**Kick-off: charging station organizer for the desk**

People who charge phones, tablets and a watch at one desk live with a loose charger and a tangle of leads. We want a desktop charging station organizer that stands the devices upright and hides the charger and spare cable.

**It holds**
- Two phones, up to 160 x 80 x 12 mm, one charging as it stands.
- Three tablets or small laptops, each up to 16 mm thick and 1.5 kg. The tallest is 320 mm, standing on its short edge. Devices weigh 50 N in all.
- One watch, case up to 50 mm, on its charger, at the owner's left or right.

**It fits**
- The owner's 120 V, 40 W USB charger, up to 120 x 80 x 35 mm. Its cord has a 26 x 22 x 15 mm mains plug.
- USB-A plugs, 16 x 8 mm, through every cable opening.
- A bought watch charger, 27.6 mm across and 6 mm thick, with a 3 mm lead 1 m long. It must be replaceable.

**Targets**
- At most 350 mm wide, 185 mm deep and 250 mm high, everything included except the mains cord.
- At most 1.5 kg without charger and devices.
- With the charger and the tallest laptop in place, it stays upright under a 4 N backward push at the top of any support.
- The watch's place bears 10 N at its outer end, and stays put when the watch is pulled off with 5 N.
- The owner reaches the charger without tools, with a pull of 10 to 30 N.
- Heated rooms, with dry winters.

**Making it**
We sell 20,000 a year as a mid-priced gift, so looks count and cost matters. We are a woodware shop. There is no money for moulds, and we build no electrics.

# The design

## What the loads ask for

Three loads settle most sizes:

- **Backward push:** 4 N at the top of the rear support. It tries to tip the whole unit, lift off any loose top and break the support at its foot.
- **Weight:** 50 N of devices over an enclosure that needs large openings.
- **Hand on the watch's place:** 10 N, about 60 mm out from the side.

## A box below, supports above

The charger goes in a low box and the devices stand on its top. The main choices:

| Choice | Alternative | Why it loses |
|---|---|---|
| Lift-off top | Hinged lid | Swings the 160 mm rear support out behind the box |
| | Drawer | Needs runners, and the mains cord must follow the travel |
| Watch tray hooked on a side wall | Place on the top, in front | 50 mm more depth makes 215 mm; the limit is 185 |
| | Fixed side shelf | Serves only one hand |
| Supports rising in steps | All as tall as the rear one | Adds about 0.15 kg and hides small tablets |
| 6 mm boards | 9 mm boards | About 1.66 kg; the limit is 1.5 |

The depth adds up as lip 6 + phone ledge 36 + four dividers at 6 + three slots at 32 + rear shoulder 3 = 165 mm. The body is 250 mm wide.

## Holding devices without tipping

The dividers stand 81, 107.5, 134 and 160.5 mm above the deck. The first catches a 160 mm phone at about its middle, and the last does the same for a 320 mm laptop. The phone on charge hangs its plug through a notch 30 mm wide.

Two strips on the ledge, 8 mm high and open at the notch, stop the phones' feet 10 mm behind the lip, which stands 12 mm above the deck. With its foot at the lip itself, a 12 mm phone would lean 17 degrees. A 25 mm plug would then point 7 mm forward and meet the front wall, as it would start only 6 mm behind it. Behind the strips even a 6 mm phone leans only 14 degrees, which puts its plug's middle 10 + 3 - 6 = 7 mm clear of the wall, and 26 mm of ledge is left.

A sloped strip with 13 mm legs runs along the foot of the rear divider. It pushes a laptop's foot forward, so that the laptop leans back. It leaves 19 mm of flat deck in that slot, enough for a 16 mm device.

The push bends the rear divider by 4 x 160.5 = 642 N·mm. One edge of its foot presses on the deck, 3 mm from the screw line, so four screws share 642 / 3 = 214 N, about 54 N each, before the glue helps; 12 mm deep in wood this dense, each holds several hundred, even in end grain. The 3 mm shoulder behind this divider puts its screws 6 mm from the deck's edge, three screw diameters.

Tipping is about the back edge of the rear feet, 2 mm from the back face; their centres are 5 mm in. The moments that hold the unit down are 852 N·mm from its own weight (12.2 N x 69.8 mm), 134 from a 170 g charger (1.67 N x 80.5 mm) and 222 from the laptop (14.7 N x 15.1 mm). Together they resist 1,208 / 225.5 = 5.4 N. With the rear feet 13 mm in, like the front ones, this would fall to 4.3 N.

## Keeping the top on, yet easy to lift

The 4 N push also tries to roll the 0.68 kg top off the rear wall, with 4 x 166.5 = 666 N·mm. The top's weight and the laptop resist only about 609 N·mm, so weight alone won't hold it. Four pairs of 6 x 2 mm magnets at the corners add an estimated 4.5 N in all. Lifting then takes 4.5 + 6.7 = 11 N.

The corner blocks that carry the lower magnets end 0.3 mm below the wall tops, so the deck can't rock on one. Each magnet is sunk 1.2 mm, which leaves 2.7 mm between a pair, and they never strike each other. Sunk only 0.2 mm, they would pull 15 N, more than the 7 N weight of the loaded box, which could come up with the top and drop. Their 4.5 N is less than even the 12.2 - 6.7 = 5.5 N of the box without its charger. The lip and two cleats under the deck locate the top within 0.5 mm.

## A watch tray that changes sides

The tray sits in a 100 x 20 mm cutout, with two plates astride the 6 mm wall on 0.4 mm of play. At 10 N on the tip, 10 x 60 = 600 N·mm becomes a pair of 20 N forces 30 mm apart, on the two faces of the wall. The inner plate's foot enters a notch in the floor, which keeps the tray centred within 0.5 mm.

A cleat lies 0.5 mm above the tray's inner end and holds it down when the watch is pulled off. Both side walls, the floor notches and the cleats are alike left and right, so the tray fits either side.

## Room for charger and cable

Two notched partitions make a middle bay of 134 x 153 mm, 48 mm high, with a 46 mm pocket on either side for spare cable. The cord leaves through a rear opening 120 mm wide and 23 mm clear. Air can enter there and leave by the side cutouts and the ledge notch.

## Pieces and how they are made

Laminated bamboo gives hard, clean edges. Birch plywood would carry the loads, but would show its plies at every rounded edge of a gift. At 20,000 a year sawing and routing need no moulds.

| Pieces | Material | Process | What it asks of the shape |
|---|---|---|---|
| Floor, 9 mm | Bamboo | CNC router, both faces | Raised field to locate the walls; round notch corners |
| Front, rear and side walls, partitions | Bamboo | CNC router | Round inside corners; an overcut under each end of the lip |
| Deck | Bamboo | CNC router, both faces | Sunk screw heads and magnets |
| Four dividers | Bamboo | CNC router, pilots drilled | Flat outlines; pilots centred in the edge |
| Tray, 12 mm, and its plates | Bamboo | CNC router | 0.2 mm glue play in the grooves |
| Corner blocks | Bamboo | Sawn from square strip, bored | Wood all round the magnet |
| Cleats, sloped strip, ledge strips | Bamboo | Bevelled or rounded strip, sawn to length | One section throughout |

The strips stand upright in walls and dividers, and run fore and aft in floor and deck. The ledge therefore overhangs along its grain.

Bought: sixteen 2 x 16 mm wood screws, eight magnets, four rubber feet, a hook-and-loop pad, and the watch charger with an adhesive disc. The USB charger is the owner's.

## Order of assembly

1. Glue side walls and partitions to the floor, then slide in the front wall from the front and the rear wall from the back.
2. Glue in the corner blocks and their magnets; stick on feet and pad.
3. Feed the mains plug out at the back and press the charger on the pad.
4. Glue the plates into the tray, hang it on the wall, stick in the watch charger and plug it in.
5. Glue and screw the dividers to the deck; add sloped strip, ledge strips, cleats and magnets, minding polarity.
6. Lower the top behind the lip. The owner lifts it again for step 3 and for plugging in the watch charger.

## Check against the brief

| Target | Verdict |
|---|---|
| Two phones, one charging | Met by calculation: ledge 250 x 36 mm, 26 mm of it behind the strips; only the middle phone has a notch, and its plug's middle stays 7 mm clear of the front wall |
| Three devices, 16 mm thick | Met: 19 mm at the tightest place |
| Watch, 50 mm case, left or right | Met: charger centre 32 mm from the wall, so 7 mm clear |
| 50 N of devices | Met by calculation: if the first divider alone spans the box, 50 x 238 / 4 / 6,561 mm³ = 0.5 MPa across the grain, where laminated bamboo bears about 2; its ends lie over the side cutouts, where a 50 mm wide strip of deck, 4 mm thick under the groove, sees at most 25 x 110 / 4 / 133 mm³ = 5 MPa along the grain, where it bears about 80; the rear divider bridges the rear wall's opening |
| 4 N push with charger and laptop | Met by calculation: 5.4 N; the top stays on up to (609 + 2.25 x (149.5 + 11.5)) / 166.5 = 5.8 N |
| 350 x 185 x 250 mm | Met: 310 x 165 x 225.5 mm |
| 1.5 kg | Met: 1.24 kg at 0.7 g/cm³ |
| Charger, mains plug, spare lead | Met: 120 x 80 x 35 mm in a bay of 134 x 153 x 48, 22 x 15 through 120 x 23, and 7 cm³ of lead in a 46 mm pocket |
| 16 x 8 mm plugs | Met: narrowest opening 18 mm |
| Replaceable watch charger | Met: a hole under the seat lets it be pushed out |
| 10 N on the tray | Met by calculation only if the strips run outward in the tray and upright in its plates, which isn't set yet: about 2 MPa in the tray, all that bamboo bears across the grain; 700 N·mm of tipping against 1,300 |
| 5 N watch pull | To be tested; the cleat lifts the top at one side, where it resists an estimated (6.7 x 125 + 2.25 x 250) / 225 = 6 N |
| Opening at 10 to 30 N | To be tested; estimate 11 N |
| Heat at 40 W | To be tested |
| Dry winters | To be tested: side walls, partitions, sloped strip and ledge strips are glued to boards that shrink differently along the joint; the difference, over up to 250 mm, must be worked out before release |
| No moulds, no electrics built | Met |
| Mid-priced | Not costed |

Weak spots, open until the buyer answers:

- With no device in it, the unit tips at about 4.4 N, and at 3.8 N without the charger too. The brief sets 4 N only with both in place; must it hold when empty? Then the base needs more weight.
- A long tablet that overhangs above the tray leaves only 12 mm over the watch charger. Must a thicker watch fit there? Then the tray must hang lower.

design.py (build123d, millimetres) builds the pieces and their assembly, and ends with product, the parts list, where each made piece names the folder of its shop programs.

FILE: design.py
"""Bamboo charging organizer: a box for the charger, a lift-off top with four dividers, and a hook-on watch tray."""
from math import cos, radians, tan

from build123d import *


# Boards. The strips stand upright in walls and dividers and run fore and aft in floor and deck;
BOARD = 6  # sanded to thickness within 0.1
EASE = 1  # radius on free edges; the deck's lower edges and sawn ends are only broken, and drawn sharp
PLAY = 0.2  # in grooves and rebates
GAP = 0.5  # between pieces that the owner takes apart
HOUSING = 2  # depth of grooves and corner rebates
RELIEF_R = 1.5  # overcut in the corner under each end of the lip, so that the side wall goes in

# Base; heights count from the floor's underside
WIDTH, DEPTH, CORNER_R = 250, 165, 4
BAND = 3  # the floor's edge that shows under the walls
FLOOR_T, FLOOR_HOUSING = 9, 4  # thick enough to house the tray's hook plate, and its weight steadies the box
FLOOR_PLAY = 0.5  # of the floor's raised field between the walls
HOOK_NOTCH, HOOK_NOTCH_R = 10, 5.5  # in the floor at either side wall; keeps the tray from sliding along the sill
WALL_TOP, LIP_TOP, LIP_R = 57, 75, 3
CUTOUT_W, SILL, CUTOUT_R, MOUTH_R = 100, 37, 3, 5  # in both side walls
CORD_W, CORD_TOP = 120, 32  # cutout for the supply cord
PARTITION_X, PARTITION_TOP = 70, 48
NOTCHES, NOTCH_W, NOTCH_DEEP, NOTCH_PITCH = 3, 18, 26, 44  # cable notches in a partition
BLOCK, BLOCK_SHORT = 15, 0.3  # a corner block stands on the floor and ends just under the wall tops
BLOCK_H = WALL_TOP - FLOOR_T - BLOCK_SHORT
INSIDE_W, INSIDE_D = WIDTH - 2 * BOARD, DEPTH - 2 * BOARD
END_WALL_L, RELIEF_OFF = INSIDE_W + 2 * HOUSING, RELIEF_R * cos(radians(45))
RELIEF_AT = [(i * (END_WALL_L / 2 + RELIEF_OFF), WALL_TOP - RELIEF_OFF) for i in (-1, 1)]

# Top
HEEL_R = 2
SHOULDER = 3  # of the deck behind the rear divider: closes its groove and keeps its screws off the edge
DECK_FRONT, DECK_TOP = -INSIDE_D / 2 + GAP, WALL_TOP + BOARD
LEDGE_NOTCH_W, LEDGE_NOTCH_R = 30, 3.5
PHONE_STOP, STRIP_H = 10, 8  # strips on the ledge stop the phones this far behind the lip, so that a plug clears the front wall
STRIP_L, STRIP_T = (WIDTH - LEDGE_NOTCH_W) / 2 - 2 * EASE, PHONE_STOP - GAP - EASE  # on the flat between the deck's rounded edges
STRIP_X, STRIP_Y = (WIDTH + LEDGE_NOTCH_W) / 4, DECK_FRONT + EASE + STRIP_T / 2
DIVIDERS, DIVIDER_PITCH, DIVIDER_R, TAPER = 4, 38, 7, 5.5
FIRST_H, STEP_H = 81, 26.5  # above the deck
DIVIDER_H = [FIRST_H + STEP_H * k for k in range(DIVIDERS)]
DIVIDER_Y = [(DEPTH - BOARD) / 2 - SHOULDER - DIVIDER_PITCH * k for k in reversed(range(DIVIDERS))]
FILLET = 13  # legs of the sloped strip at the rear divider

# Watch tray
TRAY_W, TRAY_T, TRAY_R = 58, 12, 6
TRAY_OUT, TRAY_IN = 60, 30  # from the wall's outer face; the inner end reaches under a cleat of the deck
PLATE_H, PLATE_LET_IN, PLATE_R = 37, 6, 3
SADDLE_PLAY = 0.4  # of the wall between the two plates
PLATE_X = [-BOARD / 2 + side * (BOARD + SADDLE_PLAY / 2) for side in (1, -1)]
PUCK_D, PUCK_T, DISH_R, DISH_DEEP = 27.6, 6, 75, 0.8  # standard magnetic watch charger
PUCK_X = 32
SEAT_D, PUCK_SUNK, LEAD_GROOVE = PUCK_D + 0.4, 4, 4  # takes that charger and its lead
TAPE_D, TAPE_T = 25, 1  # adhesive disc that keeps the puck down when the watch is pulled off it
SEAT_DEEP = PUCK_SUNK + TAPE_T
LEAD_D, LEAD_Z, SLEEVE_D, SLEEVE_L = 3, PUCK_T / 2, 3.8, 11

# Cleats under the deck hold the tray down on either wall; they fit between the corner blocks and against the rear wall
CLEAT_L, CLEAT_LET_IN, CLEAT_BEVEL = 145, 1, 1.5
CLEAT_H = WALL_TOP + CLEAT_LET_IN - SILL - TRAY_T - GAP
CLEAT_AT = [(i * ((INSIDE_W - BOARD) / 2 - BLOCK - GAP), (INSIDE_D - CLEAT_L) / 2 - GAP) for i in (-1, 1)]

# Bought parts
SCREW_D, SCREW_L, SCREW_HEAD, SCREW_SUNK = 2, 16, 4, 0.3  # slim, so that a divider's edge doesn't split
SCREWS, SCREW_PITCH, CLEARANCE_D, PILOT_D, PILOT_DEEP = 4, 60, 2.2, 1.5, 13  # to each divider
MAGNET_D, MAGNET_T, MAGNET_BEVEL = 6, 2, 0.15  # neodymium N35; four attracting pairs keep the top on
MAGNET_HOLE, MAGNET_SUNK = 6.2, 1.2  # so deep that the top doesn't take the box up with it
FOOT_D, FOOT_H, FOOT_INSET, REAR_FOOT_INSET = 8, 2, 13, 5  # the rear feet stand at the edge, as devices lean that way
PAD = (60, 40, 3)
CHARGER, PORTS, PORT_PITCH, BUTTON_D = (100, 70, 30), 4, 19, 10
USB_SHELL, USB_GRIP = (12, 12, 4.5), (16, 18, 8)  # USB-A plug
USB_PORT, DETENT, DETENT_PITCH = (12.5, 5.1), (2.5, 2, 0.7), 6  # USB-A socket; its sprung detents catch in the shell's windows
MAINS_PLUG, BLADE, BLADE_PITCH, PLUG_R = (26, 22, 15), (16, 1.5, 6.35), 12.7, 2.5  # NEMA 1-15 plug
CORD_D, GUARD_D, GUARD_L = 5, 8, 12  # supply cord and its bend guard

SCREW_X = [(k - (SCREWS - 1) / 2) * SCREW_PITCH for k in range(SCREWS)]
SCREW_AT = [(x, y) for y in DIVIDER_Y for x in SCREW_X]
CORNERS = [(-1, -1), (1, -1), (-1, 1), (1, 1)]
MAGNET_AT = [(i * (INSIDE_W - BLOCK) / 2, j * (INSIDE_D - BLOCK) / 2) for i, j in CORNERS]
MAGNET_DEEP = MAGNET_T + MAGNET_SUNK
FOOT_AT = [(i * (WIDTH / 2 - FOOT_INSET), y) for y in (FOOT_INSET - DEPTH / 2, DEPTH / 2 - REAR_FOOT_INSET) for i in (-1, 1)]
DETENT_AT = [(i * DETENT_PITCH / 2, USB_SHELL[1] / 2, j * USB_SHELL[2] / 2) for i, j in CORNERS]
POCKET_X = (PARTITION_X + WIDTH / 2 - TRAY_IN) / 2
PORT_X = [(k - PORTS / 2) * PORT_PITCH for k in range(PORTS + 1)]

STANDING = (Align.CENTER, Align.MIN)
ON_FLOOR = (Align.CENTER, Align.CENTER, Align.MIN)


def eased_board(outline, above, within=WIDTH):
    """An upright board about y = 0. Its free edges, above a height and within a reach of the middle, are rounded."""
    with BuildPart() as board:
        extrude(Plane.XZ * outline, amount=BOARD / 2, both=True)
        rim = board.faces().filter_by(Axis.Y).edges()
        fillet([e for e in rim if e.center().Z > above and abs(e.center().X) < within], EASE)
    return board.part


def notched_outline(length, foot, top, sill, notch_w, notches):
    """A board with round-cornered notches in its top edge."""
    with BuildSketch() as outline:
        with Locations((0, foot)):
            Rectangle(length, top - foot, align=STANDING)
        with Locations((0, sill)), GridLocations(NOTCH_PITCH, 0, notches, 1):
            Rectangle(notch_w, top - sill, align=STANDING, mode=Mode.SUBTRACT)
        fillet(outline.vertices().group_by(Axis.Y)[1], CUTOUT_R)
        fillet(outline.vertices().group_by(Axis.Y)[-1].sort_by(Axis.X)[1:-1], MOUTH_R)
    return outline.sketch


def partition_grooves():
    with BuildSketch() as grooves, Locations((0, PARTITION_TOP / 2)), GridLocations(2 * PARTITION_X, 0, 2, 1):
        SlotCenterToCenter(PARTITION_TOP, BOARD + PLAY, rotation=90)
    return grooves.sketch


def corner_rebates():
    with BuildSketch() as rebates, Locations((INSIDE_D / 2, 0)):
        Rectangle(BOARD + HOUSING, DECK_TOP, align=Align.MIN)
        mirror(about=Plane.YZ)
    return rebates.sketch


def box_wall(board, side, housings):
    """Rounds the box's corners, `side` apart, on the outside (toward -y), and cuts the housings on the inside."""
    with BuildPart() as wall:
        add(board)
        with BuildSketch(), Locations((0, -BOARD / 2)):
            RectangleRounded(side, side, CORNER_R, align=STANDING)
        extrude(amount=LIP_TOP, mode=Mode.INTERSECT)
        with BuildSketch(Plane.XZ.offset(-BOARD / 2)):
            add(housings)
        extrude(amount=HOUSING, mode=Mode.SUBTRACT)
    return wall.part


def lip_outline():
    with BuildSketch() as outline:
        with Locations((0, WALL_TOP)):
            Rectangle(WIDTH, LIP_TOP - WALL_TOP, align=STANDING)
        fillet(outline.vertices().group_by(Axis.Y)[-1], LIP_R)
    return outline.sketch


def front_outline():
    with BuildSketch() as outline:
        add(lip_outline())
        with Locations((0, BAND)):
            Rectangle(END_WALL_L, WALL_TOP - BAND, align=STANDING)
    return outline.sketch


def make_front_wall():
    """It lies between the side walls, and the ends of its lip lap over them."""
    with BuildPart() as wall:
        add(box_wall(eased_board(front_outline(), WALL_TOP + EASE), WIDTH, partition_grooves()))
        with BuildSketch(Plane.XZ), Locations(*RELIEF_AT):
            Circle(RELIEF_R)
        extrude(amount=BOARD, both=True, mode=Mode.SUBTRACT)
    return wall.part


def rear_outline():
    with BuildSketch() as outline:
        with Locations((0, BAND)):
            Rectangle(END_WALL_L, WALL_TOP - BAND, align=STANDING)
        RectangleRounded(CORD_W, 2 * CORD_TOP, MOUTH_R, mode=Mode.SUBTRACT)
    return outline.sketch


def make_rear_wall():
    return box_wall(eased_board(rear_outline(), BOARD, INSIDE_W / 2), WIDTH, partition_grooves())


def side_outline():
    return notched_outline(DEPTH, BAND, WALL_TOP, SILL, CUTOUT_W, 1)


def make_side_wall():
    return box_wall(eased_board(side_outline(), BOARD, INSIDE_D / 2), DEPTH, corner_rebates())


def make_partition():
    length = INSIDE_D + 2 * (HOUSING - PLAY)
    outline = notched_outline(length, FLOOR_T - FLOOR_HOUSING, PARTITION_TOP, PARTITION_TOP - NOTCH_DEEP, NOTCH_W, NOTCHES)
    return eased_board(outline, FLOOR_T, INSIDE_D / 2)


def floor_housings():
    """Partition grooves, and notches for the foot of the tray's hook plate."""
    with BuildSketch() as housings:
        with GridLocations(2 * PARTITION_X, 0, 2, 1):
            Rectangle(BOARD + PLAY, DEPTH)
        with GridLocations(INSIDE_W, 0, 2, 1):
            RectangleRounded(2 * HOOK_NOTCH, TRAY_W + 2 * GAP, HOOK_NOTCH_R)
    return housings.sketch


def make_floor():
    with BuildPart() as floor:
        with BuildSketch():
            RectangleRounded(WIDTH, DEPTH, CORNER_R)
        extrude(amount=BAND)
        fillet(floor.edges().group_by(Axis.Z)[0], EASE)
        Box(INSIDE_W - FLOOR_PLAY, INSIDE_D - FLOOR_PLAY, FLOOR_T, align=ON_FLOOR)  # the raised field squares the walls
        with BuildSketch(Plane.XY.offset(FLOOR_T)):
            add(floor_housings())
        extrude(amount=-FLOOR_HOUSING, mode=Mode.SUBTRACT)
    return floor.part


def make_corner_block():
    with BuildPart() as block:
        Box(BLOCK, BLOCK, BLOCK_H, align=ON_FLOOR)
        with Locations((0, 0, BLOCK_H)):
            Hole(MAGNET_HOLE / 2, MAGNET_DEEP)
    return block.part


def deck_outline():
    with BuildSketch() as outline:
        with Locations((0, DECK_FRONT)):
            Rectangle(WIDTH, DEPTH / 2 - DECK_FRONT, align=STANDING)
            RectangleRounded(LEDGE_NOTCH_W, 2 * (DIVIDER_Y[0] + BOARD / 2 - DECK_FRONT), LEDGE_NOTCH_R, mode=Mode.SUBTRACT)
        fillet(outline.vertices().group_by(Axis.Y)[0], EASE)
        fillet(outline.vertices().group_by(Axis.Y)[-1], CORNER_R)
    return outline.sketch


def cleat_grooves():
    """Their round ends stop the cleats' square corners."""
    with BuildSketch() as grooves, Locations(*CLEAT_AT):
        SlotCenterToCenter(CLEAT_L - 2 * GAP, BOARD + PLAY, rotation=90)
    return grooves.sketch


def make_deck():
    with BuildPart() as deck:
        extrude(deck_outline(), amount=BOARD)
        fillet(deck.edges().group_by(Axis.Z)[-1], EASE)
        with BuildSketch(Plane.YZ):  # rounds the lower rear edge
            RectangleRounded(DEPTH, 2 * BOARD, HEEL_R, align=STANDING)
        extrude(amount=WIDTH, both=True, mode=Mode.INTERSECT)
        with Locations(*[(0, y, BOARD - HOUSING) for y in DIVIDER_Y]):
            Box(WIDTH, BOARD + PLAY, HOUSING, align=ON_FLOOR, mode=Mode.SUBTRACT)
        with Locations(*SCREW_AT), Locations(Rot(X=180)):
            CounterSinkHole(CLEARANCE_D / 2, SCREW_HEAD / 2 + SCREW_SUNK, counter_sink_angle=90)
        with Locations(*MAGNET_AT), Locations(Rot(X=180)):
            Hole(MAGNET_HOLE / 2, MAGNET_DEEP)
        extrude(cleat_grooves(), amount=CLEAT_LET_IN, mode=Mode.SUBTRACT)
    return deck.part


def make_cleat():
    with BuildPart() as cleat:
        Box(CLEAT_L, BOARD, CLEAT_H, align=ON_FLOOR)
        chamfer(cleat.edges().filter_by(Axis.X).group_by(Axis.Z)[0], CLEAT_BEVEL)  # leads the top in
    return cleat.part


def divider(height, straight=0):
    """Its foot, at z = 0, sits in the deck's groove; the sides taper from `straight` above the deck."""
    knee, top = HOUSING + straight, HOUSING + height
    half = [(WIDTH / 2, 0), (WIDTH / 2, knee), (WIDTH / 2 - (top - knee) * tan(radians(TAPER)), top)]
    with BuildSketch() as outline:
        Polygon(*half, *[(-x, z) for x, z in reversed(half)], align=None)
        fillet(outline.vertices().group_by(Axis.Y)[-1], DIVIDER_R)
        fillet(outline.vertices().group_by(Axis.Y)[1], DIVIDER_R)
    with BuildPart() as panel:
        add(eased_board(outline.sketch, PLAY))
        with Locations(*[(x, 0) for x in SCREW_X]), Locations(Rot(X=180)):
            Hole(PILOT_D / 2, PILOT_DEEP)
    return panel.part


def make_first_divider():
    return divider(DIVIDER_H[0])


def make_second_divider():
    return divider(DIVIDER_H[1])


def make_third_divider():
    return divider(DIVIDER_H[2])


def make_rear_divider():
    return divider(DIVIDER_H[3], FILLET)


def make_rear_fillet():
    with BuildPart() as strip:
        with BuildSketch(Plane.YZ):
            Polygon((-FILLET, 0), (0, 0), (0, FILLET), align=None)
        extrude(amount=WIDTH / 2, both=True)
    return strip.part


def make_ledge_strip():
    """One lies on either side of the ledge notch."""
    with BuildPart() as strip:
        Box(STRIP_L, STRIP_T, STRIP_H, align=ON_FLOOR)
        fillet(strip.edges().filter_by(Axis.X).group_by(Axis.Z)[-1], EASE)
    return strip.part


def make_tray():
    with BuildPart() as tray:
        with BuildSketch() as outline:
            with Locations((-TRAY_IN, 0)):
                Rectangle(TRAY_IN + TRAY_OUT, TRAY_W, align=(Align.MIN, Align.CENTER))
            fillet(outline.vertices(), TRAY_R)
        extrude(amount=TRAY_T)
        fillet(tray.faces().filter_by(Axis.Z).edges(), EASE)
        with Locations((PUCK_X, 0, TRAY_T)):
            CounterBoreHole(MAGNET_HOLE / 2, SEAT_D / 2, SEAT_DEEP)  # the small hole is for pushing the puck out
            Box(PUCK_X + TRAY_IN, LEAD_GROOVE, PUCK_SUNK, align=(Align.MAX, Align.CENTER, Align.MAX), mode=Mode.SUBTRACT)
        with Locations(*[(x, 0) for x in PLATE_X]):
            Box(BOARD + PLAY, TRAY_W, PLATE_LET_IN, align=ON_FLOOR, mode=Mode.SUBTRACT)
    return tray.part


def make_tray_plate():
    """One bears on the outside of the wall, the other hooks behind it."""
    with BuildSketch() as outline:
        Rectangle(TRAY_W, PLATE_H, align=STANDING)
        fillet(outline.vertices().group_by(Axis.Y)[-1], PLATE_R)
    return eased_board(outline.sketch, PLAY)


def make_screw():
    with BuildPart() as screw:
        with BuildSketch(Plane.XZ):
            Polygon((0, 0), (0, -SCREW_L), (SCREW_D / 2, 1.2 * SCREW_D - SCREW_L), (SCREW_D / 2, (SCREW_D - SCREW_HEAD) / 2), (SCREW_HEAD / 2, 0), align=None)
        revolve(axis=Axis.Z)
        with PolarLocations(0, 2, angular_range=180):  # cross recess
            Box(SCREW_D, SCREW_D / 4, 0.8 * SCREW_D, mode=Mode.SUBTRACT)
    return screw.part


def make_magnet():
    with BuildPart() as magnet:
        Cylinder(MAGNET_D / 2, MAGNET_T, align=ON_FLOOR)
        chamfer(magnet.edges().filter_by(GeomType.CIRCLE), MAGNET_BEVEL)
    return magnet.part


def make_foot():
    with BuildPart() as foot:
        Cylinder(FOOT_D / 2, FOOT_H, align=(Align.CENTER, Align.CENTER, Align.MAX))
        fillet(foot.edges().sort_by(Axis.Z)[0], EASE)
    return foot.part


def make_pad():
    with BuildPart() as pad:
        Box(*PAD, align=ON_FLOOR)
    return pad.part


def make_charger():
    """Ports and button toward -y, the cord's guard at the back."""
    with BuildPart() as charger:
        Box(*CHARGER)
        fillet(charger.edges(), CORNER_R)
        with BuildSketch(Plane.XZ.offset(CHARGER[1] / 2)), Locations(*[(x, 0) for x in PORT_X[1:]]):
            Rectangle(*USB_PORT)
        extrude(amount=-USB_SHELL[1], mode=Mode.SUBTRACT)
        with Locations(*[(x, -CHARGER[1] / 2) for x in PORT_X[1:]]), Locations(*DETENT_AT):
            Box(*DETENT)
        with BuildSketch(Plane.XZ.offset(CHARGER[1] / 2)), Locations((PORT_X[0], 0)):
            Circle(BUTTON_D / 2)
        extrude(amount=EASE)
        with BuildSketch(Plane.XZ.offset(-CHARGER[1] / 2)):
            Circle(GUARD_D / 2)
        extrude(amount=-GUARD_L)
    return charger.part


def make_mains_plug():
    with BuildPart() as plug:
        Box(*MAINS_PLUG, align=(Align.MAX, Align.CENTER, Align.CENTER))
        fillet(plug.edges(), PLUG_R)
        with Locations((-MAINS_PLUG[0], 0)), GridLocations(0, BLADE_PITCH, 1, 2):
            Box(*BLADE, align=(Align.MAX, Align.CENTER, Align.CENTER))
    return plug.part


def make_puck():
    with BuildPart() as puck:
        Cylinder(PUCK_D / 2, PUCK_T, align=ON_FLOOR)
        fillet(puck.edges().filter_by(GeomType.CIRCLE), EASE)
        with Locations((0, 0, PUCK_T - DISH_DEEP)):  # dished for the back of the watch
            Sphere(DISH_R, align=ON_FLOOR, mode=Mode.SUBTRACT)
        with BuildSketch(Plane.YZ), Locations((0, LEAD_Z)):
            Circle(SLEEVE_D / 2)
        extrude(amount=-PUCK_D / 2 - SLEEVE_L)
    return puck.part


def make_puck_tape():
    with BuildPart() as tape:
        Cylinder(TAPE_D / 2, TAPE_T, align=ON_FLOOR)
    return tape.part


def make_usb_plug():
    with BuildPart() as plug:
        Box(*USB_GRIP, align=(Align.CENTER, Align.MAX, Align.CENTER))
        fillet(plug.edges().filter_by(Axis.Y), PLUG_R)
        Box(*USB_SHELL, align=(Align.CENTER, Align.MIN, Align.CENTER))
        with Locations(*DETENT_AT):
            Box(*DETENT, mode=Mode.SUBTRACT)
    return plug.part


if __name__ == "__main__":
    side_wall, partition, block, plate = make_side_wall(), make_partition(), make_corner_block(), make_tray_plate()
    cleat, ledge_strip, screw, magnet, foot = make_cleat(), make_ledge_strip(), make_screw(), make_magnet(), make_foot()
    base = Pos(0, 0, FOOT_H)
    inside, top = base * Pos(0, 0, FLOOR_T), base * Pos(0, 0, WALL_TOP)
    tray = base * Pos(WIDTH / 2, 0, SILL)
    grooves = [top * Pos(0, y, BOARD - HOUSING) for y in DIVIDER_Y]
    puck = tray * Pos(PUCK_X, 0, TRAY_T - PUCK_SUNK)
    charger = inside * Pos(0, 0, PAD[2] + CHARGER[2] / 2)
    port = charger * Pos(PORT_X[-1], -CHARGER[1] / 2, 0)
    mains = Pos(-50, DEPTH / 2 + 25, MAINS_PLUG[2] / 2)

    assembly = Compound(children=[
        base * make_floor(),  # Floor-1
        base * Pos(0, (BOARD - DEPTH) / 2) * make_front_wall(),  # Front wall-1
        base * Pos(0, (DEPTH - BOARD) / 2) * Rot(Z=180) * make_rear_wall(),  # Rear wall-1
        *[base * Pos(i * (WIDTH - BOARD) / 2, 0) * Rot(Z=i * 90) * side_wall for i in (-1, 1)],  # Side wall
        *[base * Pos(i * PARTITION_X, 0) * Rot(Z=90) * partition for i in (-1, 1)],  # Partition
        *[inside * Pos(x, y) * block for x, y in MAGNET_AT],  # Corner block
        *[inside * Pos(x, y, BLOCK_H - MAGNET_DEEP) * magnet for x, y in MAGNET_AT],  # Magnet
        *[base * Pos(x, y) * foot for x, y in FOOT_AT],  # Foot
        top * make_deck(),  # Deck-1
        grooves[0] * make_first_divider(),  # First divider-1
        grooves[1] * make_second_divider(),  # Second divider-1
        grooves[2] * make_third_divider(),  # Third divider-1
        grooves[3] * make_rear_divider(),  # Rear divider-1
        grooves[3] * Pos(0, -BOARD / 2, HOUSING) * make_rear_fillet(),  # Rear fillet-1
        *[top * Pos(i * STRIP_X, STRIP_Y, BOARD) * ledge_strip for i in (-1, 1)],  # Ledge strip
        *[top * Pos(x, y, CLEAT_LET_IN - CLEAT_H) * Rot(Z=90) * cleat for x, y in CLEAT_AT],  # Cleat
        *[top * Pos(x, y, SCREW_SUNK) * Rot(X=180) * screw for x, y in SCREW_AT],  # Screw
        *[top * Pos(x, y, MAGNET_SUNK) * magnet for x, y in MAGNET_AT],  # Magnet
        tray * make_tray(),  # Tray-1
        *[tray * Pos(x, 0, PLATE_LET_IN) * Rot(180, 0, 90) * plate for x in PLATE_X],  # Tray plate
        puck * Pos(0, 0, -TAPE_T) * make_puck_tape(),  # Puck tape-1
        puck * make_puck(),  # Watch puck-1
        port * make_usb_plug(),  # USB plug-1
        inside * make_pad(),  # Pad-1
        charger * make_charger(),  # Charger-1
        mains * make_mains_plug(),  # Mains plug-1
    ])

    def point(place, *offset):
        return list((place * Pos(*offset)).position)

    made = ["Floor", "Front wall", "Rear wall", "Side wall", "Partition", "Corner block", "Deck", "First divider",
            "Second divider", "Third divider", "Rear divider", "Rear fillet", "Ledge strip", "Cleat", "Tray", "Tray plate"]
    ends, sides, partitions = ["Front wall-1", "Rear wall-1"], ["Side wall-1", "Side wall-2"], ["Partition-1", "Partition-2"]
    dividers = [f"{name}-1" for name in made if "divider" in name]
    plates, cleats = ["Tray plate-1", "Tray plate-2"], ["Cleat-1", "Cleat-2"]
    ledge_strips = ["Ledge strip-1", "Ledge strip-2"]
    blocks, feet, base_magnets = ([f"{name}-{n}" for n in (1, 2, 3, 4)] for name in ("Corner block", "Foot", "Magnet"))
    deck_magnets = [f"Magnet-{n}" for n in (5, 6, 7, 8)]
    screws = [f"Screw-{n + 1}" for n in range(len(SCREW_AT))]

    UP, DOWN, FRONT, BACK = [0, 0, 1], [0, 0, -1], [0, -1, 0], [0, 1, 0]
    TOP_LIFT, TRAY_LIFT = 100, 45
    LEAN = 4  # newtons
    product = {
        "name": "Bamboo charging organizer with watch tray",
        "yearly": 20000,
        "pieces": {
            **{name: {"folder": name.lower().replace(" ", "_"), "material": "bamboo", "finish": "bamboo"} for name in made},
            "Screw": {"bought": f"WOOD {SCREW_D}x{SCREW_L}"},
            "Magnet": {"bought": f"MAGNET {MAGNET_D}x{MAGNET_T}"},
            "Foot": {"bought": f"FOOT {FOOT_D}x{FOOT_H}"},
            "Pad": {"bought": "self-adhesive hook-and-loop pad 60 x 40", "material": "fabric", "finish": "black fabric", "grams": 3},
            "Charger": {"bought": "4-port USB charger 120 V 40 W, double insulated and fused, with cord", "material": "PC V0", "finish": "black plastic", "grams": 170},
            "Mains plug": {"bought": "NEMA 1-15 plug, moulded on the charger's cord", "material": "PVC", "finish": "black plastic", "grams": 15},
            "Puck tape": {"bought": f"double-sided adhesive foam disc {TAPE_D} x {TAPE_T}", "material": "foam", "finish": "white plastic", "grams": 0.2},
            "Watch puck": {"bought": "magnetic watch charger 5 V 5 W with USB lead", "material": "PC", "finish": "white plastic", "grams": 15},
            "USB plug": {"bought": "USB-A plug, moulded on the watch charger's lead", "material": "PC", "finish": "white plastic", "grams": 4},
        },
        "bodies": {
            "base": ["Floor-1"],
            "top": ["Deck-1", *dividers, "Rear fillet-1", *ledge_strips, *cleats, *screws, *deck_magnets],
            "tray": ["Tray-1", *plates, "Puck tape-1", "Watch puck-1"],
        },
        "joins": [
            *[[piece, "Floor-1", "glue"] for piece in ends + sides + partitions + blocks + feet + ["Pad-1"]],
            *[[piece, end, "glue"] for piece in sides + partitions for end in ends],
            *[[piece, wall, "glue"] for k, piece in enumerate(blocks) for wall in (sides[k % 2], ends[k // 2])],
            *[[disc, piece, "glue"] for disc, piece in zip(base_magnets, blocks)],
            *[[piece, "Deck-1", "glue"] for piece in dividers + ledge_strips + cleats + deck_magnets + ["Rear fillet-1"]],
            ["Rear fillet-1", "Rear divider-1", "glue"],
            *[[piece, "Tray-1", "glue"] for piece in plates],
            ["Puck tape-1", "Tray-1", "glue"],
            ["Watch puck-1", "Puck tape-1", "glue"],
            ["Charger-1", "Pad-1", "glue"],
            ["USB plug-1", "Charger-1", "snap"],
        ],
        "joints": [
            # The magnets hold the top with about 4.5 N, less than the box weighs, and lip and cleats keep it from sliding; it lifts right off
            {"name": "lift top", "type": "slide", "on": "base", "moves": "top", "at": point(top, 0, 0, 0), "axis": UP, "range": [0, TOP_LIFT], "loose": True},
            # The tray lifts only with the top off, and fits the left wall too
            {"name": "unhook tray", "type": "slide", "on": "base", "moves": "tray", "at": point(tray, -BOARD / 2, 0, 0), "axis": UP, "range": [0, TRAY_LIFT],
             "loose": True, "after": {"lift top": TOP_LIFT}},
        ],
        "stops": [
            {"joint": "lift top", "at": 0, "between": ["Deck-1", "Side wall-2"]},
            {"joint": "unhook tray", "at": 0, "between": ["Tray-1", "Side wall-2"]},
        ],
        "cables": [
            {"d": LEAD_D, "finish": "white plastic", "through": [
                ["tray", point(puck, -PUCK_D / 2 - SLEEVE_L, 0, LEAD_Z), [-1, 0, 0]],
                ["tray", point(puck, -PUCK_X - TRAY_IN, 0, LEAD_D / 2 + PLAY), [-1, 0, 0]],
                ["tray", point(base, POCKET_X, NOTCH_PITCH * 3 / 4, WALL_TOP / 2), DOWN],  # slack in the side pocket
                ["tray", point(inside, WIDTH / 2 - TRAY_IN, 0, LEAD_D), FRONT],
                ["base", point(base, PARTITION_X, -NOTCH_PITCH, PARTITION_TOP - NOTCH_DEEP + BOARD), [-1, -0.5, 0]],
                ["base", point(port, 14, -USB_GRIP[1] - 18, 0), [-1, 0, 0]],
                ["base", point(port, 0, -USB_GRIP[1], 0), BACK]]},
            {"d": CORD_D, "finish": "black rubber", "through": [
                ["base", point(charger, 0, CHARGER[1] / 2 + GUARD_L, 0), BACK],
                ["base", point(base, -CORD_D, DEPTH / 2, CORD_TOP - 2 * CORD_D), [-0.3, 1, -0.3]],
                ["base", point(mains, 0, 0, 0), [-1, 0, 0]]]},
        ],
        "order": [
            {"put": ["Floor-1"]},
            {"put": sides + partitions, "from": UP, "travel": 20},
            {"put": ["Front wall-1"], "from": FRONT, "travel": 20},
            {"put": ["Rear wall-1"], "from": BACK, "travel": 20},
            {"put": blocks, "from": UP, "travel": 80},
            {"put": base_magnets, "from": UP, "travel": 30},
            {"put": feet, "from": DOWN, "travel": 10},
            {"put": ["Pad-1"], "from": UP, "travel": 80},
            {"put": ["Mains plug-1"], "path": [[70, 0, 12], [0, -55, 0], [0, 0, 80]]},  # fed out through the rear cutout
            {"put": ["Charger-1"], "from": UP, "travel": 80},
            {"group": "tray", "steps": [
                {"put": ["Tray-1"]},
                {"put": plates, "from": DOWN, "travel": 20}]},
            {"put": ["@tray"], "from": UP, "travel": 80},
            {"put": ["Puck tape-1"], "from": UP, "travel": 40},
            {"put": ["Watch puck-1"], "from": UP, "travel": 40},
            {"put": ["USB plug-1"], "path": [[0, -15, 0], [0, 0, 70]]},
            {"group": "top", "steps": [
                {"put": ["Deck-1"]},
                {"put": dividers, "from": UP, "travel": 20},
                {"put": screws, "from": DOWN, "travel": 30},
                {"put": ["Rear fillet-1"], "from": UP, "travel": 170},
                {"put": ledge_strips, "from": UP, "travel": 20},
                {"put": cleats + deck_magnets, "from": DOWN, "travel": 10}]},
            {"put": ["@top"], "from": UP, "travel": 40},
        ],
        "show": [
            {"move": {"lift top": TOP_LIFT}, "seconds": 1.5},
            {"move": {"unhook tray": TRAY_LIFT}, "seconds": 1.5},
            {"move": {"unhook tray": 0}, "seconds": 1.5},
            {"move": {"lift top": 0}, "seconds": 1.5},
        ],
        "carries": [
            {"on": ["Deck-1"], "newtons": 50},  # three slots of 1.5 kg, and phones
            {"on": ["Rear divider-1"], "newtons": LEAN, "way": BACK},  # a leaning laptop
            {"on": ["Tray-1"], "newtons": 1},  # a watch
        ],
        "spec": {
            "size": [WIDTH + TRAY_OUT, None, FOOT_H + DECK_TOP + DIVIDER_H[-1]],  # the depth depends on where the mains plug lies
            "volts": 120,
            "watts": 40,
            "loads": [
                {"on": "Tray-1", "newtons": 10, "way": DOWN, "at": point(tray, TRAY_OUT - EASE, 0, TRAY_T)},  # a hand on its tip
                {"on": "Rear divider-1", "newtons": LEAN, "way": BACK, "at": point(grooves[-1], 0, -BOARD / 2, DIVIDER_H[-1])}],  # the laptop that stands in the rear slot
        },
    }
